Hand-over note: visit to the compound-semiconductor institute

They grow layers on 150 mm wafers (SEMI M1) by molecular beam epitaxy (MBE) and by MOCVD. Wafers now cross the room between two tools, and the air spoils the interfaces. They want one linked MBE and MOCVD cluster. With similar labs, plan on four a year.

**Handling**
- At least eight wafers per loading, with no air between the two processes.
- Degas at 500 °C before growth, and somewhere to park wafers.
- One wafer can come out daily while the rest stay under vacuum.

**MBE**
- Below 1e-10 mbar after a 150 °C bake. No reactor gas may get there.
- At least eight solid sources, with arsenic adjustable during growth. Each beam on or off within 0.3 s.
- Wafer up to 900 °C, turning at 40 rpm.

**MOCVD**
- Trimethylgallium, trimethylaluminium and arsine in hydrogen.
- Wafer up to 1,050 °C, turning at 40 rpm.
- Cleaned often, without opening it to the room.
- Process gas shuts off by itself on a leak, lost extraction or an opened enclosure.

**Site**
- Floor space 8.0 x 6.5 m, doors open. Machine height 3.0 m, with 3.5 m under the hoist's hook for service. Total mass 8 t.
- 400 V three-phase, 80 A. Water at 20 °C and 4 bar, air at 6 bar, rough vacuum, extraction and a scrubber are there.
- Gas lines arrive at 3 bar on 1/4 in metal face seals, liquid nitrogen on 19.05 mm weld ends.
- Their analysis chamber will be added later. It has a DN250 CF flange (ISO 3669).

Our shop is a usual vacuum-equipment builder's: sheet metal, machining, grinding, welding, cleaning and assembly. Suppliers cover castings, forgings, spinning, gears, mouldings, ceramics, heat treatment, coatings and electronics.

## Design

## What the brief loads onto the machine

Three things drive the design: air pressure on large vessels, hot parts that must move without oil, and arsine and hydrogen beside an ultra-clean chamber.

- Air presses on a 1,345 mm seal circle with π/4 × 1.345² × 100 kPa = 142 kN.
- A black 200 mm face radiates 3.4 kW at 900 °C and 5.5 kW at 1,050 °C.
- At 1e-10 mbar, the cryopump and main ion pump (2,200 + 500 l/s nominal) carry off only 2.7e-7 mbar l/s. The growth vessel therefore gets metal seals to the air, electropolished walls and nitrogen-cooled shrouds.

## Keeping the reactor's gas away from the beams

| Choice | Alternative | Why it loses |
|---|---|---|
| Two transfer chambers with the load lock between | One shared chamber | Only two gates would part reactor and growth vessel; here there are four |
| Row turned at right angles to the cabinet | Straight line | 4,100 + 930 + 1,250 + 1,250 + 1,560 + 560 = 9,650 mm, in an 8 m room |
| Turning robot in each transfer chamber | A push rod for each station | The rear chamber's four stations lie at 90°, so each rod would need a port that another station holds |
| Two-stage arm | Single stage | A 1,300 mm stroke plus 510 mm of guide needs an 1,810 mm rail; the shell's bore is 1,384 mm |
| Domed top, 8 mm | Flat top, 38 mm | About 430 kg against 95 kg, without the centre port |

The preparation, storage and growth chambers dock on the rear transfer chamber, the reactor on the front one. DN250 ports fit the customer's chamber and pass a 200 mm wafer holder. Two gated spares are left, on the front transfer and preparation chambers.

## One lift for ten slots and two levels

The two robots' transfer planes lie at 1,275 and 1,400 mm; the loading door and the shuttle lie between them, at 1,335 mm. Ten slots at 14 mm pitch span 126 mm. Serving every slot at both planes takes 125 + 126 = 251 mm, so the lift travels 270 mm and keeps 19 mm for handing over.

The storage chamber uses the same lift. It also carries the turnover gripper. MBE crucibles must stand mouth up, so their wafers face down. A face-down reactor would hang its susceptor and drive on the lid that opens for cleaning. I keep the reactor face up and turn the holder over in vacuum.

## An arm that runs dry and survives the bake

The fork's centre starts 270 mm from the robot's axis and travels 2 × 650 mm, to 1,570 mm. The farthest station is at 1,560 mm. Ropes make the fork run as far again as the beam.

The reach is rated at 200 N on a 20 mm pinion radius, or 4 N m; the motor gives 6 N m. Stators stay in air outside a 0.8 mm can wall. Bearings and rails have dry films.

An aluminium beam would outgrow its 1,160 mm steel rail by about 2.7 mm over 180 K. Grade 430 steel differs from the rail by about 0.04 mm.

## Vessels and their large seals

The transfer floor is 38 mm thick inside its seal. As a simply supported solid plate it sees 1.24 × 0.1 × (672/38)² = 39 MPa. The central bore can double that locally, to 78 MPa against a yield of 200 MPa cold and about 118 MPa at 200 °C. The dome's membrane stress is 0.1 × 1,716 / (2 × 8) = 11 MPa. Buckling governs: a perfect cap holds 1.21 × 193,000 × (8/1,716)² = 5.1 MPa, and even a tenth of that is five times the air's 0.1 MPa.

Beyond the CF sizes, the main round joints of the ultra-high-vacuum vessels and locks seal on 2 mm copper wire. On a transfer chamber, 120 M10 bolts at 70% of yield give about 520 N per mm of seal. Elastomer there would let gas through and limit the bake.

## Ten beams, one wafer

Ten source ports tilt 38° and aim at the wafer's centre, with cell mouths 470 mm away. Each cell stands in a water jacket. Nine hold crucibles; the tenth has an arsenic reservoir outside the vessel and a needle valve with 4 mm of travel. Air-driven shutters swing 80° at 400°/s.

## A reactor that opens inside a glove box

The wafer turns 28.6 mm under a showerhead with 396 jets of 0.6 mm. Separate rings keep the two gases apart until they leave the jets, which reach a radius of 111 mm, past the holder's 100 mm. A three-zone graphite heater has a 12 kW supply.

The lid with its moving rods weighs about 73 kg, or 0.72 kN; its cylinder gives 1.1 kN. The relief valve opens at 25 mbar, when pressure lifts with only 0.36 kN.

Five relays in series hold the gas valves open: stop buttons, doors, gas detectors, extraction flow and reactor state. Without them, springs shut the inlet valves.

## Making four a year

At this volume dedicated press or casting tools have too few parts to serve. Most shapes come from rolling, turning, milling, plate cutting and welding.

| Pieces | Material | Process and what it asks |
|---|---|---|
| Vessel shells | 304L; reactor 316L | Cut, rolled, welded, then openings cut |
| Domes, source cone | 304L | Spun on a mandrel; edges machined |
| Floors, lids, ports | 304L; reactor 316L | Turned and drilled; large vessel rims keep stock for facing after welding |
| Robot hub and shafts | 316L | Turned; bearing seats ground |
| Arm beams | 430 | Milled channel with solid ends |
| Racks, pinions | 17-4PH | Racks milled, pinions hobbed; age hardened, carbon coated |
| Holders, robot forks, cradles | Molybdenum | Cut or turned, milled; screwed, never welded |
| Susceptor, reactor heater | Graphite | Turned or milled, silicon carbide coated |
| Showerhead | 316L | Turned, milled, drilled, lapped, brazed to the lid |
| Stands, cabinet frame | S235 | Sawn tube, welded, powder coated |
| Doors and skins | DC01 | Laser cut, doors folded, powder coated |

Pumps, gate valves, gauges, bearings, rails, motors, cell heaters, flow controllers, power supplies, metal gaskets and bolts are bought.

## Building outward from the cabinet

1. Weld, polish and leak-test the vessels.
2. Build the reactor in its glove box.
3. Build each robot on its floor plate, then lower the welded bell over it.
4. Dock the modules in turn, with new gaskets.
5. Roll the preparation and storage chambers up bare, and add their pumps once they are bolted on. With its pumps and spare gate on, the preparation chamber would tip at an estimated 2.6°. Someone may undock it like that for service, so before release both stands need outriggers that stay on and keep them upright at a 10° tilt; their reach has to be worked out, and they take up floor under the pumps.
6. Fit the racks, connect services, bake, and teach the robots.

## Check against the brief

| Target | Verdict |
|---|---|
| No air between processes | Met: vacuum path throughout |
| Eight wafers per load; parking | Met: ten slots in each cassette; a holder's 150.8 mm pocket takes the 150 mm wafer |
| One wafer out daily | Met through the load lock: before it is opened, the other 10 - 1 = 9 wafers of a full load move to the storage chamber's ten slots, which must have room for them. The separate lock can't serve: its outer gate carries a bolted blank, and its fork holds the wafer about 0.6 m behind that gate's face |
| Degas at 500 °C | To be tested; 6.6 kW heater |
| 1e-10 mbar; 150 °C bake | To be tested; designed for a 200 °C bake, but only the two locks have bake lamps: the other vessels need heating jackets, whose power must fit the 80 A |
| No reactor gas in the MBE | To be tested; four gates in series |
| Eight sources, adjustable arsenic | Met: ten, one valved |
| Beam switching in 0.3 s | To be tested; the swing takes 80/400 = 0.2 s, plus valve delay |
| 900 and 1,050 °C | To be tested; 6.6 and 12 kW installed |
| 40 rpm | Met: drives run at 60 rpm |
| Three MOCVD precursors | Met: two bubblers and a hydride line |
| Closed cleaning | To be tested: three glove ports and an antechamber keep it closed, but the pot's far wall lies 690 mm behind the cabinet's face, a long reach; the box needs a brush and a scraper on handles, short enough to pass the antechamber |
| Gas shut-off | To be tested |
| 8.0 x 6.5 m | Met: 7.04 x 5.63 m; open doors add only about 0.05 m to the length, as the front chamber's ion pump stands out farther than they do |
| 3.0 m high | Met: 2.68 m with the stage raised |
| 3.5 m under the hook | Met: 2,670 + 470 = 3,140 mm to lift out the tallest stage, which leaves 360 mm above it for the slings |
| 8 t | Met by estimate: 6 t dry; a sum of the pieces comes nearer 6.75 t |
| 80 A | Not shown yet: 45 kW / (1.73 × 400 V) = 65 A at unity power factor; 80 A allows a factor down to 0.81, so the supplies' real factor and the load on each phase have to be worked out |
| Site lines, DN250 chamber | Met: matching ends; two gated spares |

Trade-offs, and what they leave open:

- The extended fork sags an estimated 2.6 mm, which leaves 12 - 3 - 1.7 - 2.6 = 4.7 mm clear over the susceptor.
- With equal power in both zones, the MBE wafer's edge may run 70 K cooler than its middle, so the zones need trimming; how far two zones can even it out must be calculated before release.
- The two stage heaters and bake lamps share 9.5 kW and can't all run at full power. One heater at 6.6 kW and both lamps leave 1.9 kW; a black 200 mm face at 500 °C radiates 0.6 kW.
- Cabinet, glove box and reactor form one 4.1 m weldment. The pot is polished first, and stainless parts are masked for powder coating.
- Console plates and door switches are glued. For the switches that can't stay: one that comes loose may cling to its door and keep the gas on with the door open, so before release they must be screwed to the frame, which costs tapped holes.
- Many flange and folded-panel edges need deburring by hand.
- The site must run the turbo pumps' backing lines. The institute has yet to be asked whether its rough vacuum can take them all.

Four of the changes named above aren't in the model yet: it still has glued door switches, and it lacks the outriggers on both stands, the heating jackets and the glove box's brush and scraper.

design.py (build123d, millimetres) builds the pieces and their assembly, and ends with product, the parts list, where each made piece names the folder of its shop programs. Its other words: bodies: what moves as one, the first standing still; joins: how the copies of a body hold; joints: a tree, each at 0 in the pose drawn; stops: copies that meet at the end of a range; couples: gears, screws, belts and cables; springs: their two ends; cables: drawn only; order: each copy with the way it comes from, and how far; show: about six seconds of the product at work; yearly: how many are made in a year; spec: the ratings, loads, sizes and flows of such a product; drives: what moves each axis; tools: tool points with their payload; tolerances: datums, sizes and fits that matter, by piece. Part 1 of 11:

FILE: design.py
"""Linked MBE and MOCVD epitaxy cluster for 150 mm wafers."""

from collections import defaultdict, namedtuple
from contextlib import contextmanager
from functools import cache
from math import acos, atan2, copysign, cos, degrees, hypot, pi, radians, sin, sqrt, tan

from build123d import *


# ---------------------------------------------------------------- sizes

# Metal-sealed flanges: outside, thickness, bolts, their thread and circle, gasket recess, knife tip or wire, bore, tube, bolt length
Flange = namedtuple("Flange", "name od thick bolts thread circle recess knife bore tube bolt")
CF40 = Flange("CF40", 70, 12.7, 6, 6, 58.7, 48.3, 41.9, 36, 40, 20)  # CF40 to CF400: ISO 3669
CF63 = Flange("CF63", 114, 17.5, 8, 8, 92.2, 82.5, 77.2, 62, 70, 30)
CF100 = Flange("CF100", 152, 20, 16, 8, 130.3, 120.6, 115.3, 100, 108, 30)
CF160 = Flange("CF160", 203, 22, 20, 8, 181, 171.4, 166.1, 150, 156, 35)
CF250 = Flange("CF250", 305, 26, 32, 8, 284, 273.1, 267.5, 250, 256, 35)
CF400 = Flange("CF400", 470, 30, 40, 10, 437.9, 424.4, 419, 398, 406, 45)
TALL = Flange("DN480", 550, 22, 64, 8, 528, 503, 500, 480, 520, 35)
DRUM = Flange("DN540", 610, 22, 72, 8, 588, 563, 560, 540, 580, 35)
GROWTH = Flange("DN900", 1120, 30, 60, 12, 1070, 947, 944, 914, 930, 50)
WIDE = Flange("DN1300", 1400, 28, 120, 10, 1378, 1348, 1345, 1300, 1400, 45)
KNIFE_DEPTH, KNIFE_FLOOR, KNIFE_ANGLE, GASKET = 0.65, 1.2, 20, 2
WIRE_SEALED, SEAL_WIRE, WIRE_WIDE, WIRE_HIGH = (TALL, DRUM, GROWTH, WIDE), 2, 2.5, 1.4  # the wire as drawn and as squeezed between flat faces
TUBE_SEAT = 8  # a welded-in tube ends so far behind the flange face
WELD_GAP = 0.2
PITCH = {3: 0.5, 4: 0.7, 5: 0.8, 6: 1, 8: 1.25, 10: 1.5, 12: 1.75, 16: 2, 22: 1.5, 30: 1.5}
LEAD_IN = 0.5
CLEAR = {3: 3.4, 4: 4.5, 6: 6.7, 8: 8.4, 10: 10.5, 12: 13}
LID_CLEAR = {TALL: 9, DRUM: 9, GROWTH: 13.5, WIDE: 12}  # ISO 273, medium and coarse: large bolt circles need more room
KF_D, KF_RIM, KF_TAPER, KF_RECESS, KF_TUBE, KF_BORE = 40, 3, 15, (26.2, 2.5), 28, 24  # KF25, ISO 2861

# Floor plan: the axes of the vessels
ROW_X, FRONT_Y, ROW_STEP = 930, 490, 1250
FRONT = (ROW_X, FRONT_Y)
LOCK = (ROW_X, FRONT_Y + ROW_STEP)
REAR = (ROW_X, FRONT_Y + 2 * ROW_STEP)
TO_SHUTTLE, TO_PREP, TO_STORE, TO_GROWTH, TO_REACTOR, TO_CROSS = 875, 1280, 1260, 1560, 1475, 1060
SHUTTLE = (ROW_X + TO_SHUTTLE, LOCK[1])
PREP = (ROW_X + TO_PREP, REAR[1])
STORE = (ROW_X, REAR[1] + TO_STORE)
MBE = (ROW_X - TO_GROWTH, REAR[1])
CROSS = (MBE[0] - TO_CROSS, REAR[1])
REACTOR = (ROW_X - TO_REACTOR, FRONT_Y)
FRONT_Z, SHUTTLE_Z, REAR_Z, PUMP_Z = 1275, 1335, 1400, 1415  # transfer planes, and the axis of the pump manifold

# Vessels
WIDE_WALL, WIDE_BELOW, WIDE_ABOVE, WIDE_RING, DOME_RISE, DOME_TOP, DOME_EYE = 8, 200, 150, 36, 140, 298, 356
WIDE_FLOOR = 38  # inside the seal
DRUM_FOOT, DRUM_TOP, TALL_FOOT, TALL_TOP, TALL_PUMP_Z = FRONT_Z - WIDE_BELOW, 1575, 970, 1910, 1715
WALL, FLOOR, RING = 5, 20, 20
GROWTH_TOP, GROWTH_WALL, CONE_TOP, CONE_FOOT, CONE_SMALL = 1710, 8, 1000, 760, 400
COVER_D, COVER_H, COVER_CIRCLE, GROMMET_HOLE = 470, 510, 496, 30
LID_PORT_Z, STAGE_NECK_Z = 1775, 1795

# Gate valves: face to face, width, axis to the bonnet's top, axis to the actuator's top, stroke, actuator's side
Valve = namedtuple("Valve", "flange faces width bonnet top stroke side")
BIG_GATE = Valve(CF250, 80, 306, 505, 770, 260, 88)
SMALL_GATE = Valve(CF100, 70, 156, 300, 465, 110, 80)
PUMP_GATE_OFFSET = 60
SLIT_W, SLIT_H, SLIT_DROP, SLIT_FACE, SLIT_FACES, SLIT_STROKE, DUCT_WALL = 230, 90, 33, 790, 80, 100, 5
SLIT_PLATE, SLIT_SEAL = (320, 158, 15), (SLIT_W + 24, SLIT_H + 24)
SLIT_SCREWS, SLIT_TAP = [(x, y) for x in (-140, 0, 140) for y in (-68, 68)], 19

# Ports: flange, azimuth, axis to the face, height, length behind the face, and the angle at which it looks up into the vessel
Port = namedtuple("Port", "flange azimuth reach z length rise", defaults=(0,))
FRONT_PORTS = dict(spare=Port(CF250, 0, 830, FRONT_Z, 155), lock=Port(CF250, 90, 780, FRONT_Z, 110), turbo=Port(CF100, -118, 760, FRONT_Z, 80),
                   ion=Port(CF100, -64, 760, FRONT_Z, 80), getter=Port(CF160, 141, 865, FRONT_Z, 180), gauge=Port(CF40, 116, 755, FRONT_Z, 70))
REAR_PORTS = dict(prep=Port(CF250, 0, 830, REAR_Z, 155), store=Port(CF250, 90, 830, REAR_Z, 155), growth=Port(CF250, 180, 830, REAR_Z, 155),
                  lock=Port(CF250, -90, 780, REAR_Z, 110), turbo=Port(CF100, -138, 760, REAR_Z, 80), ion=Port(CF100, -29, 760, REAR_Z, 80),
                  gauge=Port(CF40, 135, 755, REAR_Z - 60, 70))
LOCK_PORTS = dict(shuttle=Port(CF250, 0, 390, SHUTTLE_Z, 155), rear=Port(CF250, 90, 390, REAR_Z, 155), door=Port(CF250, 180, 455, SHUTTLE_Z, 215),
                  front=Port(CF250, -90, 390, FRONT_Z, 155), gauge=Port(CF40, 135, 345, 1200, 70), relief=Port(CF40, 135, 345, 1400, 70))
SHUTTLE_PORTS = dict(door=Port(CF250, 0, 360, SHUTTLE_Z, 110), lock=Port(CF250, 180, 405, SHUTTLE_Z, 155), gauge=Port(CF40, 120, 345, 1200, 70),
                     relief=Port(CF40, 120, 345, 1400, 70))
TALL_PORTS = dict(turbo=Port(CF100, 0, 320, TALL_PUMP_Z, 80), ion=Port(CF100, 45, 370, TALL_PUMP_Z, 130), gauge=Port(CF40, 135, 315, 1200, 70))
PREP_PORTS = dict(TALL_PORTS, rear=Port(CF250, 180, 370, REAR_Z, 155), spare=Port(CF250, 90, 540, REAR_Z - 20, 325))
STORE_PORTS = dict({name: port._replace(azimuth=port.azimuth - 90) for name, port in TALL_PORTS.items()}, rear=Port(CF250, 180, 350, REAR_Z, 155))  # it stands turned by 90
GROWTH_PORTS = dict(rear=Port(CF250, 0, 650, REAR_Z, 215), gun=Port(CF63, -92, 565, 1392, 115, 3), screen=Port(CF160, 88, 630, REAR_Z, 180),
                    flux=Port(CF63, 42, 565, 1345, 115), gauge=Port(CF40, -35, 520, 1365, 70), relief=Port(CF40, 110, 520, 1560, 70))
PUMP_PORT, WIDE_STUB = Port(CF400, 180, 690, PUMP_Z, 285), 115
NECKS = {"Ion pump neck": 250, "Antechamber": 330}
LID_BLANKS = [(320, 43), (350, -42), (300, -89), (350, -121)]  # radius, azimuth
NITROGEN_R, NITROGEN_AT, NITROGEN_D, NITROGEN_TOP = 415, (-62, 55, 111, -171), 19.05, 1960  # weld ends 3/4 in
NITROGEN_BORE, SHROUD_END = NITROGEN_D - 3, 4
SHROUD_OD, SHROUD_ID, SHROUD_FOOT, SHROUD_TOP, SHROUD_SKIN = 860, 800, 1185, 1585, 3
STANDOFF_D, STANDOFF_BORE, STANDOFF_L, STANDOFF_END = 28, 25, 155, 4
UNION_L, UNION_SOCKET = 50, 8
NITROGEN_L = NITROGEN_TOP - SHROUD_TOP - UNION_L + UNION_SOCKET
MAIN_SHUTTER, MAIN_SHUTTER_Z, MAIN_SWING = (340, 160), 1360, 45

# Sources
CELLS, CELL_TILT, CELL_FACE, CELL_MOUTH, CELL_TUBE, CELL_RODS, CELL_D, CRACKER = 10, 38, 780, 470, 180, 136, 80, 9
CELL_AZIMUTHS = [-90 + k * 360 / CELLS for k in range(CELLS)]
WAFER_Z = REAR_Z + 20  # the holder's underside while it is heated
BLADE_AT, BLADE_D, SHUTTER_SWING = 435, 76, 80
SHUTTER_PORTS = [Port(CF100, a + 180 / CELLS, 580, 1110, 130) for a in CELL_AZIMUTHS]

# Pump manifold and cold trap
MANIFOLD_LEN, MANIFOLD_SIDE, MANIFOLD_END, TRAP_LEN = 550, 275, 615, 520
TRAP_BRANCH, TRAP_BRANCH_FACE, TRAP_BRANCH_D, ANALYSER_AT, ANALYSER_FACE, ANALYSER_RISE = 184, 205, 206, 330, 195, 45

# Stands: half the spacing of the feet, and the places of the legs
STAND_TUBE, LEG_TUBE, STAND_Z, PAD, PAD_REACH, PAD_TAP = 50, 40, 80, 10, 45, 15
WIDE_FEET, WIDE_LEGS = (367, 367), (367, 315)
DRUM_FEET, DRUM_LEGS = (210, 210), (158, 210)
GROWTH_FEET, GROWTH_LEGS = (430, 430), (430, 312)
PUMP_FEET, PUMP_LEGS, PUMP_STAND_TOP = (210, GROWTH_FEET[1]), (158, GROWTH_FEET[1]), REAR_Z - WIDE_BELOW - PAD
TALL_FEET, TALL_LEGS, TALL_RAIL, TALL_RAIL_Z, CASTOR_X = (325, 250), (176, 230), (100, 60), 95, 220
LUG_Z, SADDLE_RISE = 1005, PUMP_Z - PUMP_STAND_TOP - STAND_TUBE

# Holder and wafer
HOLDER_D, HOLDER_T, WAFER_D, WAFER_T, WAFER_FLAT, POCKET_D = 200, 4, 150, 0.675, 57.5, 150.8  # SEMI M1
HOLDER_BORE, LEDGE_Z, HOLDER_BEVEL, CLIP_GROOVE_D, CLIP_GROOVE, CLIP_T, CLIP_SPRING = WAFER_D - 6, 1.5, 1, 152.4, (2.3, 2.9), 0.5, 0.6
NEST_D, NEST_H = HOLDER_D + 0.8, 2
RIDGE_R, RIDGE_H, RIDGE_TOP, RIDGE_PLAY = 84, 1.7, 0.6, 0.3  # the susceptor's 90 degree ridge, which gathers an offset of 2
VEE_DEEP = RIDGE_H + 0.2
SLOTS, SLOT_PITCH, FINGER_R, SPINE_R, COMB_T = 10, 14, 90, 150, 5

# Telescopic arms: x along the reach, z from the transfer plane; the stop pins let a fork run 10 or more past its farthest station
Arm = namedtuple("Arm", "name tail nose stroke blocks carriage pinion table")
ROBOT_ARM = Arm("Robot", -660, 606, 650, (60, 510), -85, 0, (-62, 548))
SHUTTLE_ARM = Arm("Shuttle", -249, 249, 360, (150, 211), -190, 118, (70, 245))
BEAM_Y, BEAM, BEAM_TOP, RAIL_W, RAIL_H, GUIDE_H, BLOCK_L, TABLE_T, FORK_REACH = 45, 30, -19, 15, 10, 16, 60, 12, 355
BEAM_H, BEAM_SINK, TABLE_H, TABLE_YS, TABLE_WEB, TABLE_SINK = 40, 22, 50, (-60, 85), 12, 4
BEAM_FOOT, BEAM_FLANGE, BEAM_END, BEAM_CORNER = BEAM_TOP - BEAM_H, 8, 52, 7
TABLE_Z = BEAM_FOOT - GUIDE_H - TABLE_T
MODULE, PINION_TEETH, RACK_Z, RACK_T = 2, 20, -44, 10
BLOCK_SCREWS = [(x, y) for x in (-12.5, 12.5) for y in (-12.5, 12.5)]
HUB_TOP, CAN_FOOT, HOUSING_FOOT, MOTOR_H, TURN_MOTOR_Z, REACH_MOTOR_Z = WIDE_BELOW + TABLE_Z - 10, -190, -202, 45, -100, -170
TURN_ROTOR_BORE, REACH_ROTOR_BORE, ROTOR_GRIP = 38, 11, 0.02

# Lifts and heated stages
LIFT_RANGE, LIFT_BELLOWS, LIFT_SLIDE_X, LOCK_SLOT_Z, STORE_SLOT_Z = (-125, 145), 255, 125, 1265, 1265
STAGE_RANGE, STAGE_D, STAGE_RODS_R, STAGE_H, PREP_RISE, CRADLE_H = (-40, 10), 220, 94, 205, 120, 70
FLANGE_SINK, FOOT_SINK = 10, 6.5  # depths of counterbores
GROWTH_STAGE_Z, PREP_STAGE_Z = STAGE_NECK_Z + CF400.thick, TALL_TOP + PREP_RISE

# Connector boxes under the floors: azimuth, radius of the middle, length along the radius, width, height
Hub = namedtuple("Hub", "azimuth radius long wide high")
WIDE_BOX, DRUM_BOX = Hub(114, 600, 140, 200, 60), Hub(90, 138, 110, 70, 60)
TALL_BOX, TRAY_BOX = DRUM_BOX._replace(azimuth=110), Hub(0, 0, 260, 400, 120)  # the last stands on a tray

# Cabinets
CAB_L, CAB_W, CAB_H, CAB_FOOT, CAB_SPLIT = 4100, 1000, 2450, 70, -2340
FRAME, SKIN, SHEET, DOOR_DEPTH, FRAME_Y, SEAM, PIVOT, CORNER_GAP = 40, 2, 1.5, 20, 26, 6, 10, 0.5
EDGE_BREAK = 0.3  # on the skins' cut edges
HEADER_Z, WAIST_Z, DOOR_Z = 1880, 1200, 78
CONTROL_W, GAS_W, BAY_W = 500, 630, 467  # seam to seam
COLLARS, COLLAR_D, COLLAR_H = (-3660, -2800, -1755, -585), 230, 75
GLOVE_X, GLOVE_STEP, GLOVE_Z, GLOVE_W, GLOVE_H = -470, 320, 1475, 150, 305
CONSOLE_W, CONSOLE_H, CONSOLE_Z, STOP_Z, LAMP_Z = 380, 650, 1207, 1648, 1625
RACK_X, RACK_Y, RACK_DOOR_W, RACK_D, RACK_H = -3400, 1990, 596, 750, 1900
DECK_Z, DECK_T, BOX_TOP, BOX_X, BOX_Y, BOX_WALL = 1120, 10, 1850, (-900, -46), (66, 925), 3  # glove box
ANTE_PORT = Port(CF250, 180, 150, 1460, 155)  # so high that the tray comes out above the reactor
ANTE = Vector(BOX_X[0] - ANTE_PORT.reach - BIG_GATE.faces - NECKS["Antechamber"] / 2, FRONT_Y, ANTE_PORT.z)  # the antechamber's middle
REACTOR_D, REACTOR_RIM, REACTOR_TOP, LID_STROKE, LID_COLUMN, HOOP_R, HOOP_STROKE = 420, 460, 1330, 200, 310, 130, 25

# Materials and finishes
SS, SS316, STEEL, PANEL, MOLY = "stainless steel 304L", "stainless steel 316L", "mild steel S235", "steel DC01", "molybdenum"
BEAM_STEEL, GEAR_STEEL, RAIL_STEEL = "stainless steel 430", "stainless steel 17-4PH", "stainless steel 440C"  # they grow alike in the bake: 10.4, 10.8 and 10.2 um/m K
BRIGHT, GOLD = "#f0f0f2 polished stainless", "#a08534 gold pvd"  # electropolished; gold-toned PVD on the outside only
WHITE, BLACK, GREY, BLUE = "#ececee paint", "#151517 paint", "#55565a paint", "#2f36a0 paint"

# ---------------------------------------------------------------- the list of pieces

PIECES = {}


def listed(name, entry):
    def note(make):
        PIECES[name] = entry if "bought" in entry else {"folder": make.__name__[5:], **entry}
        return cache(make)
    return note


def made(name, material=SS, finish=None, **more):
    return listed(name, {"material": material, "finish": finish or (BRIGHT if "stainless" in material else "steel"), **more})


def bought(name, sold_as, grams=None, material="stainless steel 304", finish=BRIGHT, **more):
    return listed(name, {"bought": sold_as, **({"material": material, "finish": finish, "grams": grams} if grams else {}), **more})


def stainless(name, standard):
    return listed(name, {"bought": standard, "material": "stainless steel 316", "finish": "stainless"})


def threads(d, z0, z1, spots=((0, 0),), male=False):
    return [{"male": male, "d": d, "pitch": PITCH[d], "from": [x, y, z0], "to": [x, y, z1]} for x, y in spots]


# ---------------------------------------------------------------- features that many pieces share

CUT = Mode.SUBTRACT
ON_END = (Align.CENTER, Align.CENTER, Align.MIN)
FLIP = Rot(0, 180, 0)
TO_FRONT = Rot(90, 0, 0)  # z toward the viewer, y up


def polar(r, azimuth):
    return r * cos(radians(azimuth)), r * sin(radians(azimuth))


def circle_of(d, n, start=0):
    return [polar(d / 2, start + k * 360 / n) for k in range(n)]


def corners(x, y):
    return [(x, y), (-x, y), (-x, -y), (x, -y)]


def spread(first, last, n):
    return [first + k * (last - first) / (n - 1) for k in range(n)]


def bolt_spots(f, half=False):
    return circle_of(f.circle, f.bolts, 180 / f.bolts)[:f.bolts // 2 if half else None]


def rounds(d, z0, z1, spots=((0, 0),), at=Location(), mode=Mode.ADD):
    with Locations(*[at * Pos(x, y, min(z0, z1)) for x, y in spots]):
        Cylinder(d / 2, abs(z1 - z0), align=ON_END, mode=mode)


def holes(d, z0, z1, spots=((0, 0),), at=Location()):
    rounds(d, z0, z1, spots, at, CUT)


def mouth_of(drilling):
    """Where a hole starts; z points out of it."""
    mouth, end = drilling
    return Location(Plane(mouth, z_dir=Vector(mouth) - Vector(end)))


def passages(d, drillings):
    """Holes, each from its mouth to its end, where the drill leaves its point."""
    for mouth, end in drillings:
        line = Vector(end) - Vector(mouth)
        holes(d, -d, line.length, at=Location(Plane(mouth, z_dir=line)))
        with Locations(Plane(end, z_dir=line)):
            Cone(d / 2, 0, 0.3 * d, align=ON_END, mode=CUT)


def block(xs, ys, zs, r=0, at=Location(), mode=Mode.ADD):
    """A box between limits; r rounds its edges along z."""
    with BuildSketch(Plane(at * Pos(sum(xs) / 2, sum(ys) / 2, min(zs)))) as plan:
        sides = abs(xs[1] - xs[0]), abs(ys[1] - ys[0])
        RectangleRounded(*sides, r) if r else Rectangle(*sides)
    extrude(plan.sketch, abs(zs[1] - zs[0]), mode=mode)


def across(size, middle=0):
    return middle - size / 2, middle + size / 2


def prism(points, z0, z1, at=Location(), mode=Mode.ADD):
    plane = Plane(at * Pos(0, 0, z0))
    with BuildSketch(plane) as plan:
        Polygon(*points, align=None)
    extrude(plan.sketch, z1 - z0, dir=plane.z_dir, mode=mode)


def turned(*points, mode=Mode.ADD):
    """An outline of (radius, z) turned about z."""
    with BuildSketch(Plane.XZ) as outline:
        Polygon(*points, align=None)
    revolve(outline.sketch, Axis.Z, mode=mode)


def sleeve(od, bore, z0, z1):
    turned((bore / 2, z0), (od / 2, z0), (od / 2, z1), (bore / 2, z1))


def stepped(start, *steps, bore=0):
    """A shaft from z = start in steps of (diameter, end), with a lead-in at both ends."""
    outline = []
    for (d, end), (_, begin) in zip(steps, [(0, start), *steps]):
        outline += [(d / 2, begin), (d / 2, end)]
    (first, z0), *middle, (last, z1) = outline
    turned((bore / 2, z0), (first - LEAD_IN, z0), (first, z0 + LEAD_IN), *middle, (last, z1 - LEAD_IN), (last - LEAD_IN, z1), (bore / 2, z1))


def relief(d):
    """Diameter and length of the groove in which a thread ends, DIN 76."""
    return round(d - 1.55 * PITCH[d], 1), round(2 * PITCH[d] + 0.4)


def hexagons(flats, z0, z1, spots=((0, 0),), at=Location(), mode=Mode.ADD):
    with BuildSketch(Plane(at * Pos(0, 0, z0))) as plan:
        with Locations(*spots):
            RegularPolygon(flats / 2, 6, major_radius=False)
    extrude(plan.sketch, z1 - z0, mode=mode)


@cache
def gasket_room(f):
    inner, tip, wall = f.bore / 2 - 1, f.knife / 2, f.recess / 2
    deepest = -KNIFE_DEPTH - (wall - 0.4 - tip) * tan(radians(KNIFE_ANGLE))
    with BuildPart() as room:
        if f in WIRE_SEALED:
            sleeve(f.recess, 2 * inner, -WIRE_HIGH / 2, 1)
        else:
            turned((inner, 1), (wall, 1), (wall, deepest + 0.4), (wall - 0.4, deepest), (tip, -KNIFE_DEPTH), (tip - 0.3, -KNIFE_FLOOR), (inner, -KNIFE_FLOOR))
    return room.part


def tap_depth(f):
    return f.bolt - f.thick + f.thread / 2


def bolt_hole(f):
    return LID_CLEAR.get(f, CLEAR[f.thread])


def seal_face(f, at=Location(), tapped=False, deep=None):
    """Knife edge or wire seat, and bolt holes, in a face that looks along +z of at."""
    with Locations(at):
        add(gasket_room(f), mode=CUT)
    holes(f.thread if tapped else bolt_hole(f), 0, -(deep or (tap_depth(f) if tapped else f.thick)), bolt_spots(f), at)


def cover_flange(f, bore=0):
    """A flange with its face on z = 0, looking down, and plain bolt holes."""
    sleeve(f.od, bore, 0, f.thick)
    seal_face(f, FLIP)


def seal_band(sides, wide, mode=Mode.ADD):
    """An O-ring of 4, or its groove, round a rectangle in the face z = 0."""
    with BuildSketch() as band:
        RectangleRounded(*[side + wide for side in sides], 16 + wide / 2)
        RectangleRounded(*[side - wide for side in sides], 16 - wide / 2, mode=CUT)
    extrude(band.sketch, -3, mode=mode)


def face_of(port):
    """A port's face in its vessel: z outward, y up."""
    return Location(Plane((*polar(port.reach, port.azimuth), port.z), (*polar(1, port.azimuth + 90), 0), (*polar(1, port.azimuth), 0))) * Rot(port.rise, 0, 0)


def port_holes(ports, foot):
    for port in ports:
        holes(port.flange.tube + WELD_GAP, 0, -port.length - TUBE_SEAT, at=Pos(0, 0, -foot) * face_of(port))


def tube(od, bore, length):
    with BuildPart() as piece:
        sleeve(od, bore, 0, length)
    return piece.part


def box_section(w, h, wall, length):
    block(across(w), across(h), (0, length), 2 * wall)
    block(across(w - 2 * wall), across(h - 2 * wall), (0, length), wall, mode=CUT)


def square_tube(side, wall, length):
    with BuildPart() as piece:
        box_section(side, side, wall, length)
    return piece.part


# ---------------------------------------------------------------- fasteners, gaskets, flanges and ports

CAP_HEAD = {3: (5.5, 2.5), 4: (7, 3), 6: (10, 5), 8: (13, 6), 10: (16, 8)}  # ISO 4762: head, key
HEAD_ROOM = {3: 6.5, 6: 11}  # counterbores, DIN 974
HEX_HEAD = {6: (10, 4), 8: (13, 5.3), 10: (16, 6.4), 12: (18, 7.5)}  # ISO 4017: flats, height
HEAD_FLANGE = {8: (17.9, 1.2), 10: (21.8, 1.5), 12: (26, 1.8)}  # EN 1665: across, thick
SINK_D = 9  # ISO 10642 M4
LOCK_WASHER = (14, 1.5)  # DIN 6796 M6, pressed flat


def cap_screw(d, length, vented=False):
    """Those of M3 serve in vacuum, and a hole through them vents the thread."""
    head, key = CAP_HEAD[d]
    with BuildPart() as screw:
        turned((0, -length), (d / 2, -length), (d / 2, 0), (head / 2, 0), (head / 2, d), (0, d))
        hexagons(key, d / 2, d, mode=CUT)
        if vented or d == 3:
            holes(d / 4, -length, d)
    return screw.part


def sunk_holes(thick, spots, at):
    """For countersunk screws M4, in a face that looks along +z of at."""
    with Locations(*[at * Pos(*spot) for spot in spots]):
        CounterSinkHole(CLEAR[4] / 2, SINK_D / 2, thick, 90)


def sold_set(joint_name, d, length, spots, kind="hexagon"):
    flats, high = HEX_HEAD[d]
    grams = len(spots) * (pi / 4 * d**2 * length + 0.87 * flats**2 * high) * 0.0079
    return dict(sold_as=f"flange bolt set {joint_name}, {len(spots)} silver-plated {kind} bolts M{d}x{length} A2-70", grams=round(grams),
                threads=threads(d, 0, -length, spots, male=True))


def sold_bolts(f, half=False):
    return sold_set(f.name, f.thread, f.bolt, bolt_spots(f, half), "hexagon flange" if f in LID_CLEAR else "hexagon")


def hexagon_bolts(d, length, spots, flanged=False):
    flats, high = HEX_HEAD[d]
    with BuildPart() as bolt:
        hexagons(flats, 0, high)
        rounds(d, 0, -length)
        if flanged:
            rounds(HEAD_FLANGE[d][0], 0, HEAD_FLANGE[d][1])
    with BuildPart() as bolts:
        with Locations(*spots):
            add(bolt.part)
    return bolts.part


def bolt_set(f, half=False):
    """The bolts of one flange, or those on one side of a pipe. From CF100 up they put 400 N on each mm of seal at under two thirds of their yield."""
    return hexagon_bolts(f.thread, f.bolt, bolt_spots(f, half), f in LID_CLEAR)


def sold_gasket(f):
    return dict(sold_as=f"copper gasket {f.name}" + ", silver-plated, for 450 C" * (f == CF63),
                grams=round(pi / 4 * (f.recess**2 - (f.bore + 2) ** 2) * GASKET * 0.0089), material="copper", finish="copper")


def gasket(f):
    """Drawn with the bite of both knife edges."""
    inner, tip, outer, half = f.bore / 2 + 1, f.knife / 2, (f.recess - 0.15) / 2, GASKET / 2
    side = [(inner, half), (tip - 0.2, half), (tip, KNIFE_DEPTH), (tip + 1, half), (outer, half)]
    with BuildPart() as ring:
        turned(*side, *[(r, -z) for r, z in reversed(side)])
    return ring.part


def sold_wire(f):
    return dict(sold_as=f"wire seal {f.name}, welded ring {f.knife} of annealed OFHC copper wire {SEAL_WIRE}", grams=round(pi**2 / 4 * SEAL_WIRE**2 * f.knife * 0.0089),
                material="copper", finish="copper")


def wire_seal(f):
    """Drawn as squeezed when the flanges meet; before that it is limp, and follows the wall of its recess."""
    with BuildPart() as ring:
        with BuildSketch(Plane.XZ) as wire:
            with Locations((f.knife / 2, 0)):
                SlotOverall(WIRE_WIDE, WIRE_HIGH)
        revolve(wire.sketch, Axis.Z)
    return ring.part


def weld_flange(f):
    """The face on z = 0, looking up; the tube sits in a counterbore and is welded inside."""
    seat = (f.tube + WELD_GAP) / 2
    with BuildPart() as flange:
        turned((f.bore / 2, 0), (f.od / 2, 0), (f.od / 2, -f.thick), (seat, -f.thick), (seat, -TUBE_SEAT), (f.bore / 2, -TUBE_SEAT))
        seal_face(f)
    return flange.part


def port_stub(f, length, tapped=False):
    """Flange and tube in one, from hollow bar; the face on z = 0, looking up."""
    with BuildPart() as stub:
        turned((f.bore / 2, 0), (f.od / 2, 0), (f.od / 2, -f.thick), (f.tube / 2, -f.thick), (f.tube / 2, -length), (f.bore / 2, -length))
        seal_face(f, tapped=tapped, deep=f.thick)
    return stub.part


def full_nipple(f, length):
    with BuildPart() as nipple:
        cover_flange(f, f.bore)
        with Locations((0, 0, length)):
            add(port_stub(f, length - f.thick))
    return nipple.part


def blank(f, bore=0, carries=None):
    """A cover, with a smaller tapped face on its back if it carries something."""
    with BuildPart() as cover:
        cover_flange(f, carries.bore if carries else bore)
        if carries:
            seal_face(carries, Pos(0, 0, f.thick), tapped=True)
    return cover.part


@stainless("Cap screw M3x8", "ISO4762 M3x8")
def make_cap_screw_m3x8():
    return cap_screw(3, 8)


@stainless("Cap screw M3x12", "ISO4762 M3x12")
def make_cap_screw_m3x12():
    return cap_screw(3, 12)


@stainless("Cap screw M6x20", "ISO4762 M6x20")
def make_cap_screw_m6x20():
    return cap_screw(6, 20)


@bought("Molybdenum screw M6x14", "vented molybdenum socket screw M6x14 with captive conical lock washer", 8, MOLY, "steel", threads=threads(6, 0, -14, male=True))
def make_molybdenum_screw_m6x14():
    d, thick = LOCK_WASHER
    with BuildPart() as screw:
        with Locations((0, 0, thick)):
            add(cap_screw(6, 14 + thick, vented=True))
        sleeve(d, 5, 0, thick)
    return screw.part


@bought("Countersunk screw M4x12", "vented molybdenum countersunk socket screw M4x12", 2, MOLY, "steel", threads=threads(4, -2.5, -12, male=True))
def make_countersunk_screw_m4x12():
    with BuildPart() as screw:
        turned((0.5, -12), (2, -12), (2, 2 - SINK_D / 2), (SINK_D / 2, 0), (0.5, 0))
        hexagons(2.5, -1.8, 0, mode=CUT)
    return screw.part


@stainless("Cap screw M8x30", "ISO4762 M8x30")
def make_cap_screw_m8x30():
    return cap_screw(8, 30)


@stainless("Cap screw M10x20", "ISO4762 M10x20")
def make_cap_screw_m10x20():
    return cap_screw(10, 20)


@stainless("Stop pin 6x20", "ISO2338 6x20")
def make_stop_pin_6x20():
    return tube(6, 0, 20)


@bought("Half bolt set CF40", **sold_bolts(CF40, half=True))
def make_half_bolt_set_cf40():
    return bolt_set(CF40, half=True)


@bought("Gasket CF40", **sold_gasket(CF40))
def make_gasket_cf40():
    return gasket(CF40)


@bought("Half bolt set CF63", **sold_bolts(CF63, half=True))
def make_half_bolt_set_cf63():
    return bolt_set(CF63, half=True)


@bought("Gasket CF63", **sold_gasket(CF63))
def make_gasket_cf63():
    return gasket(CF63)


@bought("Half bolt set CF100", **sold_bolts(CF100, half=True))
def make_half_bolt_set_cf100():
    return bolt_set(CF100, half=True)


@bought("Gasket CF100", **sold_gasket(CF100))
def make_gasket_cf100():
    return gasket(CF100)


@bought("Half bolt set CF160", **sold_bolts(CF160, half=True))
def make_half_bolt_set_cf160():
    return bolt_set(CF160, half=True)


@bought("Gasket CF160", **sold_gasket(CF160))
def make_gasket_cf160():
    return gasket(CF160)


@bought("Half bolt set CF250", **sold_bolts(CF250, half=True))
def make_half_bolt_set_cf250():
    return bolt_set(CF250, half=True)


@bought("Gasket CF250", **sold_gasket(CF250))
def make_gasket_cf250():
    return gasket(CF250)


@bought("Half bolt set CF400", **sold_bolts(CF400, half=True))
def make_half_bolt_set_cf400():
    return bolt_set(CF400, half=True)


@bought("Gasket CF400", **sold_gasket(CF400))
def make_gasket_cf400():
    return gasket(CF400)


@bought("Bolt set DN480", **sold_bolts(TALL))
def make_bolt_set_dn480():
    return bolt_set(TALL)


@bought("Gasket DN480", **sold_wire(TALL))
def make_gasket_dn480():
    return wire_seal(TALL)


@bought("Bolt set DN540", **sold_bolts(DRUM))
def make_bolt_set_dn540():
    return bolt_set(DRUM)


@bought("Gasket DN540", **sold_wire(DRUM))
def make_gasket_dn540():
    return wire_seal(DRUM)


@bought("Bolt set DN900", **sold_bolts(GROWTH))
def make_bolt_set_dn900():
    return bolt_set(GROWTH)


@bought("Gasket DN900", **sold_wire(GROWTH))
def make_gasket_dn900():
    return wire_seal(GROWTH)


@bought("Bolt set DN1300", **sold_bolts(WIDE))
def make_bolt_set_dn1300():
    return bolt_set(WIDE)


@bought("Gasket DN1300", **sold_wire(WIDE))
def make_gasket_dn1300():
    return wire_seal(WIDE)


@made("Flange CF250")
def make_flange_cf250():
    return weld_flange(CF250)


@made("Flange CF400")
def make_flange_cf400():
    return weld_flange(CF400)


@made("Tapped port CF40x70")
def make_tapped_port_cf40x70():
    return port_stub(CF40, 70, tapped=True)


@made("Growth tapped port CF63x115", finish=GOLD)
def make_growth_tapped_port_cf63x115():
    return port_stub(CF63, 115, tapped=True)


@made("Port CF100x80")
def make_port_cf100x80():
    return port_stub(CF100, 80)


@made("Port CF100x130")
def make_port_cf100x130():
    return port_stub(CF100, 130)


@made("Growth tapped port CF100x130", finish=GOLD)
def make_growth_tapped_port_cf100x130():
    return port_stub(CF100, 130, tapped=True)


@made("Port CF160x115")
def make_port_cf160x115():
    return port_stub(CF160, 115)


@made("Tapped port CF160x180")
def make_tapped_port_cf160x180():
    return port_stub(CF160, 180, tapped=True)


@made("Port CF250x110")
def make_port_cf250x110():
    return port_stub(CF250, 110)


@made("Port CF250x155")
def make_port_cf250x155():
    return port_stub(CF250, 155)


@made("Port CF250x215")
def make_port_cf250x215():
    return port_stub(CF250, 215)


@made("Growth port CF250x215", finish=GOLD)
def make_growth_port_cf250x215():
    """Its inner end follows the vessel's wall, clear of the shroud as that is lowered."""
    port = GROWTH_PORTS["rear"]
    with BuildPart() as stub:
        add(port_stub(CF250, port.length))
        holes(GROWTH.bore - 2, -CF250.od, CF250.od, [(0, -port.reach)], TO_FRONT)
    return stub.part


@made("Port CF250x325")
def make_port_cf250x325():
    return port_stub(CF250, 325)


@made("Growth tapped port CF400x115", finish=GOLD)
def make_growth_tapped_port_cf400x115():
    return port_stub(CF400, WIDE_STUB, tapped=True)


@made("Ion pump neck")
def make_ion_pump_neck():
    return full_nipple(CF100, NECKS["Ion pump neck"])


@made("Antechamber")
def make_antechamber():
    """One valve lets the site's vacuum draw on it, another refills it with nitrogen; the gauge between them frees the gates."""
    with BuildPart() as spool:
        add(full_nipple(CF250, NECKS["Antechamber"]))
        for at in ANTE_TAPS.values():
            holes(ANTE_STUB + WELD_GAP, -10, 1, at=at)
        holes(CF40.tube + WELD_GAP, 0, -100, at=ANTE_GAUGE)
    return spool.part


# ---------------------------------------------------------------- valves, pumps and instruments

BIG_SOLD = "vacuum gate valve CF250, air cylinder on top of or beside the bonnet, with two-coil impulse pilot valve 24 V and end switches, locks shut"
SMALL_SOLD = "vacuum gate valve CF100, air cylinder with pilot valve 24 V and end switches, locks shut"
SLIT_SOLD = "slit valve 90 x 230, air cylinder with pilot valve 24 V and end switches, locks shut"
PILOT_OUT, PILOT_VALVES = 24, {BIG_GATE: (0, 40), SMALL_GATE: (40, 125)}


def valve_taps(v):
    f = v.flange
    return threads(f.thread, 0, tap_depth(f), bolt_spots(f)) + threads(f.thread, v.faces, v.faces - tap_depth(f), bolt_spots(f))


def along_stem(faces, offset=0):
    return Pos(offset, 0, faces / 2) * Rot(-90, 0, 0)


def valve_body(v, side_drive=False):
    """The bore along z from the first face, the bonnet toward +y."""
    f, half, gate, stem = v.flange, v.width / 2, v.flange.bore / 2 + 7, along_stem(v.faces)
    bevel, neck = half / 4, v.bonnet - 24
    with BuildPart() as body:
        prism([(-half, neck), (-half, bevel - half), (bevel - half, -half), (half - bevel, -half), (half, bevel - half), (half, neck)], 13, v.faces - 13)
        rounds(f.od, 0, v.faces)
        block(across(v.width + 20), across(v.faces - 4), (neck, v.bonnet), 6, stem)
        hexagons(10, v.bonnet, v.bonnet + 4, [(x, y) for x in spread(-half, half, round(v.width / 38)) for y in across(v.faces - 22)], stem)
        block(across(2 * gate + 0.2), (-gate, gate + v.stroke), (22, v.faces - 22), mode=CUT)
        holes(f.bore, 0, v.faces)
        seal_face(f, FLIP, tapped=True)
        seal_face(f, Pos(0, 0, v.faces), tapped=True)
        if side_drive:
            block(across(170), (neck - 90, neck - 20), (-40, 13), 12)
    return body.part


def valve_gate(v):
    """The stem and bellows that link it to the cylinder belong to the bought unit, and are not drawn."""
    side = v.flange.bore + 14
    with BuildPart() as gate:
        block(across(side), across(side), (22.1, v.faces - 22.1), side / 3)
    return gate.part


def valve_cylinder(v):
    """The air cylinder with its pilot valve."""
    stem = along_stem(v.faces)
    with BuildPart() as cylinder:
        block(across(v.side), across(v.side), (v.bonnet, v.top), v.side / 4, stem)
        chamfer(cylinder.edges().group_by(Axis.Y)[-1], 5)
        block((-v.side / 2 - PILOT_OUT, 0), across(36), [v.bonnet + z for z in PILOT_VALVES[v]], 4, stem)
        for y in across(v.faces - 22):
            block(across(v.side), across(13, y), (v.bonnet, v.bonnet + 5), at=stem, mode=CUT)  # it bridges the bonnet's bolts
    return cylinder.part


@bought("Gate valve body", BIG_SOLD, 24000, threads=valve_taps(BIG_GATE))
def make_gate_valve_body():
    return valve_body(BIG_GATE)


@bought("Gate valve gate", BIG_SOLD, 6000)
def make_gate_valve_gate():
    return valve_gate(BIG_GATE)


@bought("Gate valve cylinder", BIG_SOLD, 3000, "aluminium", BLUE)
def make_gate_valve_cylinder():
    return valve_cylinder(BIG_GATE)


@bought("Link valve body", BIG_SOLD, 26500, threads=valve_taps(BIG_GATE))
def make_link_valve_body():
    return valve_body(BIG_GATE, side_drive=True)


@bought("Small valve body", SMALL_SOLD, 7100, threads=valve_taps(SMALL_GATE))
def make_small_valve_body():
    return valve_body(SMALL_GATE)


@bought("Small valve gate", SMALL_SOLD, 1000)
def make_small_valve_gate():
    return valve_gate(SMALL_GATE)


@bought("Small valve cylinder", SMALL_SOLD, 1400, "aluminium", BLUE)
def make_small_valve_cylinder():
    return valve_cylinder(SMALL_GATE)


@bought("Slit valve body", SLIT_SOLD, 19000, "aluminium", threads=threads(8, 0, SLIT_TAP, SLIT_SCREWS) + threads(8, SLIT_FACES, SLIT_FACES - SLIT_TAP, SLIT_SCREWS))
def make_slit_valve_body():
    stem = along_stem(SLIT_FACES)
    with BuildPart() as body:
        block(across(480), across(SLIT_FACES), (-80, 145), 6, stem)
        block(across(500), across(SLIT_FACES + 8), (145, 157), 6, stem)
        block(across(200), across(76), (157, 355), 6, stem)
        block(across(220), across(96), (355, 380), 8, stem)
        hexagons(10, 157, 161, [(x, y) for x in (-235, -180, -125, 125, 180, 235) for y in across(60)], stem)
        block(across(SLIT_W + 12.2), (-SLIT_H / 2 - 6, SLIT_H / 2 + 6 + SLIT_STROKE), (25, SLIT_FACES - 25), mode=CUT)
        block(across(SLIT_W), across(SLIT_H), (0, SLIT_FACES), 5, mode=CUT)
        holes(8, 0, SLIT_TAP, SLIT_SCREWS)
        holes(8, SLIT_FACES - SLIT_TAP, SLIT_FACES, SLIT_SCREWS)
    return body.part


@bought("Slit valve gate", SLIT_SOLD, 1500, "aluminium", "aluminium")
def make_slit_valve_gate():
    with BuildPart() as gate:
        block(across(SLIT_W + 12), across(SLIT_H + 12), (25.1, SLIT_FACES - 25.1), 8)
    return gate.part


TURBOS = {CF100: (165, 300), CF160: (220, 200), CF250: (300, 340)}  # across, long
ION_PUMPS = {CF100: (255, 150, 115, 40, 18), CF160: (400, 250, 560, 60, 0)}  # wide, deep, long, neck, rise


@cache
def backing_stub(length):
    """A KF25 flange on z = 0, looking up, and its tube."""
    (recess, deep), back = KF_RECESS, KF_RIM + (KF_D - KF_TUBE) / 2 * tan(radians(KF_TAPER))
    with BuildPart() as stub:
        turned((KF_BORE / 2, -deep), (recess / 2, -deep), (recess / 2, 0), (KF_D / 2, 0), (KF_D / 2, -KF_RIM), (KF_TUBE / 2, -back), (KF_TUBE / 2, -length), (KF_BORE / 2, -length))
    return stub.part


def backing_face(f):
    d, length = TURBOS[f]
    return Pos(0, d / 2 + 22, 0.81 * length) * Rot(-90, 0, 0)


def turbo_pump(f):
    """The inlet on z = 0; rotor case, ribbed motor end, electronics and KF25 backing port."""
    d, length = TURBOS[f]
    neck, waist = f.thick + f.bolt + 10, 0.62 * length
    with BuildPart() as pump:
        cover_flange(f)
        turned((0, f.thick), (f.tube / 2, f.thick), (f.tube / 2, neck), (d / 2, neck + 8), (d / 2, waist),
               (0.42 * d, waist + 6), (0.42 * d, length - 6), (0.42 * d - 6, length), (0, length))
        for k in range(6):
            block(across(0.96 * d), across(5), (waist, length - 14), at=Rot(0, 0, 15 + 30 * k))
        block(across(0.55 * d), (-0.53 * d, 0), (waist + 10, length - 4), 6)
        with Locations(backing_face(f)):
            add(backing_stub(d / 4 + 22))
        holes(KF_BORE, 0, -d / 2 - 22, at=backing_face(f))
        holes(KF_BORE + 6, neck, backing_face(f).position.Z + KF_BORE / 2 + 2)
        holes(f.bore, 0, neck)
    return pump.part


@bought("Turbo pump CF100", "turbomolecular pump CF100, 300 l/s, 24 V 180 W, with vent valve, backing KF25", 8500)
def make_turbo_pump_cf100():
    return turbo_pump(CF100)


@bought("Turbo pump CF160", "turbomolecular pump CF160, 685 l/s, 48 V 320 W, with vent valve, backing KF25", 16000)
def make_turbo_pump_cf160():
    return turbo_pump(CF160)


@bought("Turbo pump CF250", "turbomolecular pump CF250, 1900 l/s, 230 V 750 W, with vent valve, backing KF25", 42000)
def make_turbo_pump_cf250():
    return turbo_pump(CF250)


def ion_pump(f):
    """The inlet on z = 0; a box of pumping cells between magnet yokes, and the high-voltage feedthrough."""
    wide, deep, long, neck, rise = ION_PUMPS[f]
    end = neck + long
    with BuildPart() as pump:
        rounds(f.od, 0, f.thick)
        rounds(f.tube, f.thick, neck)
        block(across(wide), across(deep, rise), (neck, end), 8)
        for y in across(deep + 10, rise):
            block(across(wide - 30), across(14, y), (neck + 6, end + 6), 3)
        for x in across(wide + 4):
            block(across(6, x), across(deep + 24, rise), (neck, end + 8))
        rounds(26, 0, deep / 2 + 37, at=Pos(0.3 * wide, rise, neck + long / 2) * TO_FRONT)
        holes(f.bore, 0, end - 20)
        seal_face(f, FLIP, tapped=True, deep=f.thick)
    return pump.part


@bought("Ion pump", "ion pump CF100, 150 l/s, 7 kV", 32000, threads=threads(8, 0, CF100.thick, bolt_spots(CF100)))
def make_ion_pump():
    return ion_pump(CF100)


@bought("Main ion pump", "ion pump CF160, 500 l/s, 7 kV", 120000, threads=threads(8, 0, CF160.thick, bolt_spots(CF160)))
def make_main_ion_pump():
    return ion_pump(CF160)


CRYO_DEEP, COLD_HEAD_Z, COLD_HEAD_L = 170, 210, 420
COLD_HEAD = Pos(0, 0, COLD_HEAD_Z) * TO_FRONT


@bought("Cryopump", "flat cryopump CF250, 2200 l/s, cold head 230 V", 19500)
def make_cryopump():
    """A shallow pot; the cold head hangs under it."""
    with BuildPart() as pump:
        cover_flange(CF250)
        rounds(CF250.tube, CF250.thick, CRYO_DEEP)
        fillet(pump.edges().sort_by(Axis.Z)[-1], 12)
        rounds(80, CRYO_DEEP, COLD_HEAD_Z + 35)
        rounds(60, 0, COLD_HEAD_L / 2, at=COLD_HEAD)
        rounds(120, COLD_HEAD_L / 2, COLD_HEAD_L, at=COLD_HEAD)
        rounds(26, COLD_HEAD_Z, COLD_HEAD_Z + 105, [(x, 50 - COLD_HEAD_L) for x in across(50)])  # helium couplings
        rounds(28, CRYO_DEEP, CRYO_DEEP + 45, [(-65, -65)])  # relief valve
        with Locations((65, -65, CRYO_DEEP + 45)):
            add(backing_stub(46))
        holes(KF_BORE, CRYO_DEEP - 10, CRYO_DEEP + 45, [(65, -65)])
        holes(CF250.bore, 0, CRYO_DEEP - 10)
    return pump.part


def instrument(f, *steps):
    """A flanged unit of round steps, each (diameter, end)."""
    cover_flange(f)
    start = f.thick
    for d, end in steps:
        rounds(d, start, end)
        start = end


GAUGE_L = 150


@bought("Vacuum gauge", "vacuum gauge CF40, hot ion and Pirani, 24 V", 750)
def make_vacuum_gauge():
    with BuildPart() as gauge:
        instrument(CF40, (38, 65), (46, GAUGE_L))
        holes(34, 0, 60)
    return gauge.part


@bought("Burst disc", "all-metal burst disc CF40 in a vented cap, opens at 0.5 bar over the room", 420)
def make_burst_disc():
    with BuildPart() as disc:
        instrument(CF40, (40, 42))
        holes(34, 0, 16)
        holes(34, 17, 39)
        holes(14, -20, 20, [(0, 29)], TO_FRONT)
    return disc.part


@bought("Residual gas gauge", "total and partial pressure gauge CF40, 100 amu, 24 V", 2400)
def make_residual_gas_gauge():
    with BuildPart() as gauge:
        instrument(CF40, (38, 170), (105, 370), (40, 385))
        holes(34, 0, 160)
    return gauge.part


@bought("Getter pump", "getter pump CF160 in its housing, 2000 l/s of hydrogen, heater 24 V 400 W", 11000)
def make_getter_pump():
    with BuildPart() as pump:
        instrument(CF160, (160, 340), (40, 360))
        holes(CF160.bore, 0, 330)
    return pump.part


@bought("Diffraction gun", "electron diffraction gun CF63, 30 keV", 6500)
def make_diffraction_gun():
    with BuildPart() as gun:
        instrument(CF63, (56, 120), (84, 135), (72, 200), (100, 330), (40, 350))
        holes(20, 0, 110)
    return gun.part


@bought("Flux gauge", "beam flux ion gauge CF63: feedthrough and electrometer for a nude head, 24 V", 3200)
def make_flux_gauge():
    with BuildPart() as gauge:
        instrument(CF63, (56, 110), (114, 145), (50, 185))
        holes(40, 0, 100)
    return gauge.part


FLUX_HEAD_L = 55


@bought("Flux gauge head", "nude Bayard-Alpert gauge head in an open cage, on a stud M4", 45, MOLY, "steel", threads=threads(4, 0, -4, male=True))
def make_flux_gauge_head():
    """It hangs under the main shutter, which swings it into the beams in front of the wafer."""
    with BuildPart() as head:
        stepped(-4, (4, 0), (30, 8))
        rounds(2, 7, FLUX_HEAD_L - 1, [(0, 0), *circle_of(26, 6)])
        sleeve(30, 22, FLUX_HEAD_L - 2, FLUX_HEAD_L)
    return head.part


@bought("Gas analyser", "quadrupole gas analyser CF100, 200 amu, 24 V", 5500, finish=BLACK)
def make_gas_analyser():
    with BuildPart() as analyser:
        instrument(CF100, (64, 150))
        block(across(130), across(110), (150, 310), 10)
        holes(56, 0, 140)
    return analyser.part


@bought("Sublimation pump", "titanium sublimation pump CF160 with nitrogen panel, 50 A", 9000)
def make_sublimation_pump():
    with BuildPart() as pump:
        instrument(CF160, (70, 50), (36, 90))
        rounds(14, CF160.thick, 190, circle_of(124, 2, 45))
        sleeve(140, 128, -260, 0)
    return pump.part


def viewport(f, view):
    with BuildPart() as port:
        cover_flange(f)
        holes(view, 0, 6)
        holes(view, 12, f.thick)
    return port.part


@bought("Pyrometer window", "heated quartz pyrometer window CF63, 24 V 40 W", 900)
def make_pyrometer_window():
    return viewport(CF63, 59)


@bought("Diffraction screen", "vacuum viewport CF160 with phosphor screen, view 146", 3300)
def make_diffraction_screen():
    return viewport(CF160, 146)


ENTRY_SOLD = "fast-entry vacuum door CF250 with viewport, FKM ring, hinge, knurled latch screw and solenoid guard lock with a two-channel switch, 24 V"
ENTRY_BORE, ENTRY_SEAT, ENTRY_LEAF, ENTRY_SWING = 220, 44, (234, 16), 90
ENTRY_PIN, KNUCKLE_D, KNUCKLE_W = (124, 55), 10, 28
ENTRY_LOCK = (-128, -117), (16, 40), (ENTRY_SEAT, ENTRY_SEAT + 36)

@bought("Entry door case", ENTRY_SOLD, 10000)
def make_entry_door_case():
    """A flange with a raised seat, and the fork of the hinge, whose back stops the leaf. The gate behind it can move only while the guard lock holds the leaf's tongue."""
    x, z = ENTRY_PIN
    with BuildPart() as case:
        cover_flange(CF250, ENTRY_BORE)
        holes(CF250.bore, 0, KNIFE_FLOOR)
        sleeve(266, ENTRY_BORE, CF250.thick, ENTRY_SEAT)
        block((x + KNUCKLE_D / 2, x + 9), across(KNUCKLE_W + 20), (ENTRY_SEAT, z + 14))
        for y in across(KNUCKLE_W + 10):
            block(across(KNUCKLE_D, x), across(10, y), (ENTRY_SEAT, z + KNUCKLE_D / 2))
        rounds(5, *across(KNUCKLE_W), [ENTRY_PIN], TO_FRONT)
        block(*ENTRY_LOCK, 2)
    return case.part


@bought("Entry door leaf", ENTRY_SOLD, 1700, "aluminium")
def make_entry_door_leaf():
    """Once the lock is pumped, the air presses it on its ring."""
    (d, thick), (x, z), wide = ENTRY_LEAF, ENTRY_PIN, across(KNUCKLE_W - 0.2)
    top = ENTRY_SEAT + thick
    with BuildPart() as leaf:
        rounds(d, ENTRY_SEAT, top)
        block((0, x - 3), wide, across(KNUCKLE_D, z))
        rounds(KNUCKLE_D - 0.4, *wide, [ENTRY_PIN], TO_FRONT)
        holes(5.1, *wide, [ENTRY_PIN], TO_FRONT)
        block((-x - 8, 0), across(30), (ENTRY_SEAT, top), 8)
        rounds(12, top, top + 10, [(-x, 0)])
        rounds(18, top + 10, top + 26, [(-x, 0)])
        holes(140, top - 4, top)
    return leaf.part


# ---------------------------------------------------------------- drives, bearings and guides

SPIN_SOLD = "hollow magnet-coupled rotary drive CF63 with water jacket, stepper motor, encoder and heater feedthrough, 48 V, 2 N m, with the long motor 3 N m"
SHORT_SOLD = "magnet-coupled rotary drive CF63 with geared stepper motor, encoder and shaft lock, 24 V, 1.5 N m, 3 N m peak; the coupling slips just above that"
VANE_SOLD = "magnet-coupled rotary air actuator CF100 with bus pilot valve 24 V, end switches, shaft lock and a socket 8 in its shaft, 1 N m at 6 bar"
JACK_SOLD = "electric cylinder, self-locking lead screw, stepper motor with encoder, 24 V, 1000 N, stroke 50"
SLIDE_SOLD = "ball screw slide actuator 12x4, servo motor 100 W with encoder and brake, 800 N, stroke 270"
HOOP_SOLD = "bellows-sealed air cylinder CF40, bore 20, stroke 25, non-rotating, with end switches and a socket 12 whose set screw is in line with a bolt hole"
LID_SOLD = "guided air cylinder, bore 50, stroke 200, two sealed rods 40 in ball bushes for 400 N m, with spring-applied rod lock, end switches and a two-channel safety switch at the shut end"
NEEDLE_SOLD = "all-metal needle actuator CF63 for 450 C, bellows-sealed, its stepper motor with encoder on a finned stand-off, 24 V, 150 N, stroke 4"
MOTOR_SOLD = "frameless torque motor 125 x 45 with resolver, vacuum rotor bore 38 or 11, 48 V, 6 N m"
SHUTTER_ROD, SHUTTER_FLAT, SHUTTER_SOCKET, SHUTTER_SCREW_Z = 8, 3, (-165, -140), -152
SPINDLE_D, SPINDLE_BORE, SPINDLE_IN, STEM_IN, SPIN_DRIVE, SPIN_JACKET = 30, 22, 20, 85, (66, 360), (60, 62)
DRIVE_BORE, DRIVE_SOCKET, DRIVE_NOTCH, DRIVE_FLAT, SET_SCREW_L = 12, (-14, 10), (-11, -3), 5, 6
HOOP_NOSE, HOOP_SPIGOT, HOOP_NOTCH = 24, 20, (10, 18)  # up from the cylinder's flange
LID_RODS, LID_ROD_D, LID_GUIDE, LID_CYLINDER, LID_CYLINDER_SCREWS = [(-50, 0), (50, 0)], 40, 200, (210, 110), corners(88, 40)
LID_ROD_SCREWS, LID_ROD_TAP = [(x, y) for rod, y in LID_RODS for x in across(18, rod)], 15
SLIDE_SCREWS, CARRIAGE_SCREWS = corners(16, 20), [(-45, -14), (-45, 14)]
BUSH_D, BUSH_L, BUSH_FLANGE, BUSH_SCREWS = 21, 30, (27, 42, 6), [(0, y) for y in across(32)]  # LMH12


def spin_case(d, length):
    with BuildPart() as case:
        instrument(CF63, SPIN_JACKET, (d, 0.66 * length), (d - 14, 0.69 * length), (d + 4, 0.74 * length), (d - 4, length))
        chamfer(case.edges().group_by(Axis.Z)[-1], 6)
        holes(40.1, 0, 30)
        holes(50.1, 29.9, 60.1)
        holes(16, 60, STEM_IN)
    return case.part


@bought("Spin drive case", SPIN_SOLD, 4200, finish=BLUE, threads=threads(16, 60.1, STEM_IN))
def make_spin_drive_case():
    return spin_case(*SPIN_DRIVE)


@bought("Spin drive rotor", SPIN_SOLD, 500, threads=threads(30, 0, SPINDLE_IN))
def make_spin_drive_rotor():
    with BuildPart() as rotor:
        turned((15, 0), (20, 0), (20, 30), (25, 30), (25, 60), (11, 60), (11, SPINDLE_IN), (15, SPINDLE_IN))
    return rotor.part


@bought("Long spin drive case", SPIN_SOLD, 5600, finish=BLUE, threads=threads(16, 60.1, STEM_IN))
def make_long_spin_drive_case():
    return spin_case(72, 435)


def socket_case(f, *steps):
    with BuildPart() as case:
        instrument(f, *steps)
        chamfer(case.edges().group_by(Axis.Z)[-1], 2)
        holes(24.1, 0, 25)
        holes(40.1, 24.9, 45.1)
    return case.part


def set_screw_thread(flat, z):
    return [{"male": False, "d": 5, "pitch": PITCH[5], "from": [0, flat + SET_SCREW_L, z], "to": [0, flat, z]}]


def socket_rotor(bore, socket, flat, screw_z):
    """A set screw in its nose bears on the flat of the shaft."""
    with BuildPart() as rotor:
        turned((0, socket[0]), (flat + SET_SCREW_L, socket[0]), (flat + SET_SCREW_L, 0), (12, 0), (12, 25), (20, 25), (20, 45), (0, 45))
        holes(bore + 0.04, *socket)
        holes(5, -flat - SET_SCREW_L - 1, 0, [(0, screw_z)], TO_FRONT)
    return rotor.part


@bought("Short drive case", SHORT_SOLD, 2600)
def make_short_drive_case():
    return socket_case(CF63, (66, 70), (57, 130))


@bought("Short drive rotor", SHORT_SOLD, 280, threads=set_screw_thread(DRIVE_FLAT, sum(DRIVE_NOTCH) / 2))
def make_short_drive_rotor():
    return socket_rotor(DRIVE_BORE, DRIVE_SOCKET, DRIVE_FLAT, sum(DRIVE_NOTCH) / 2)
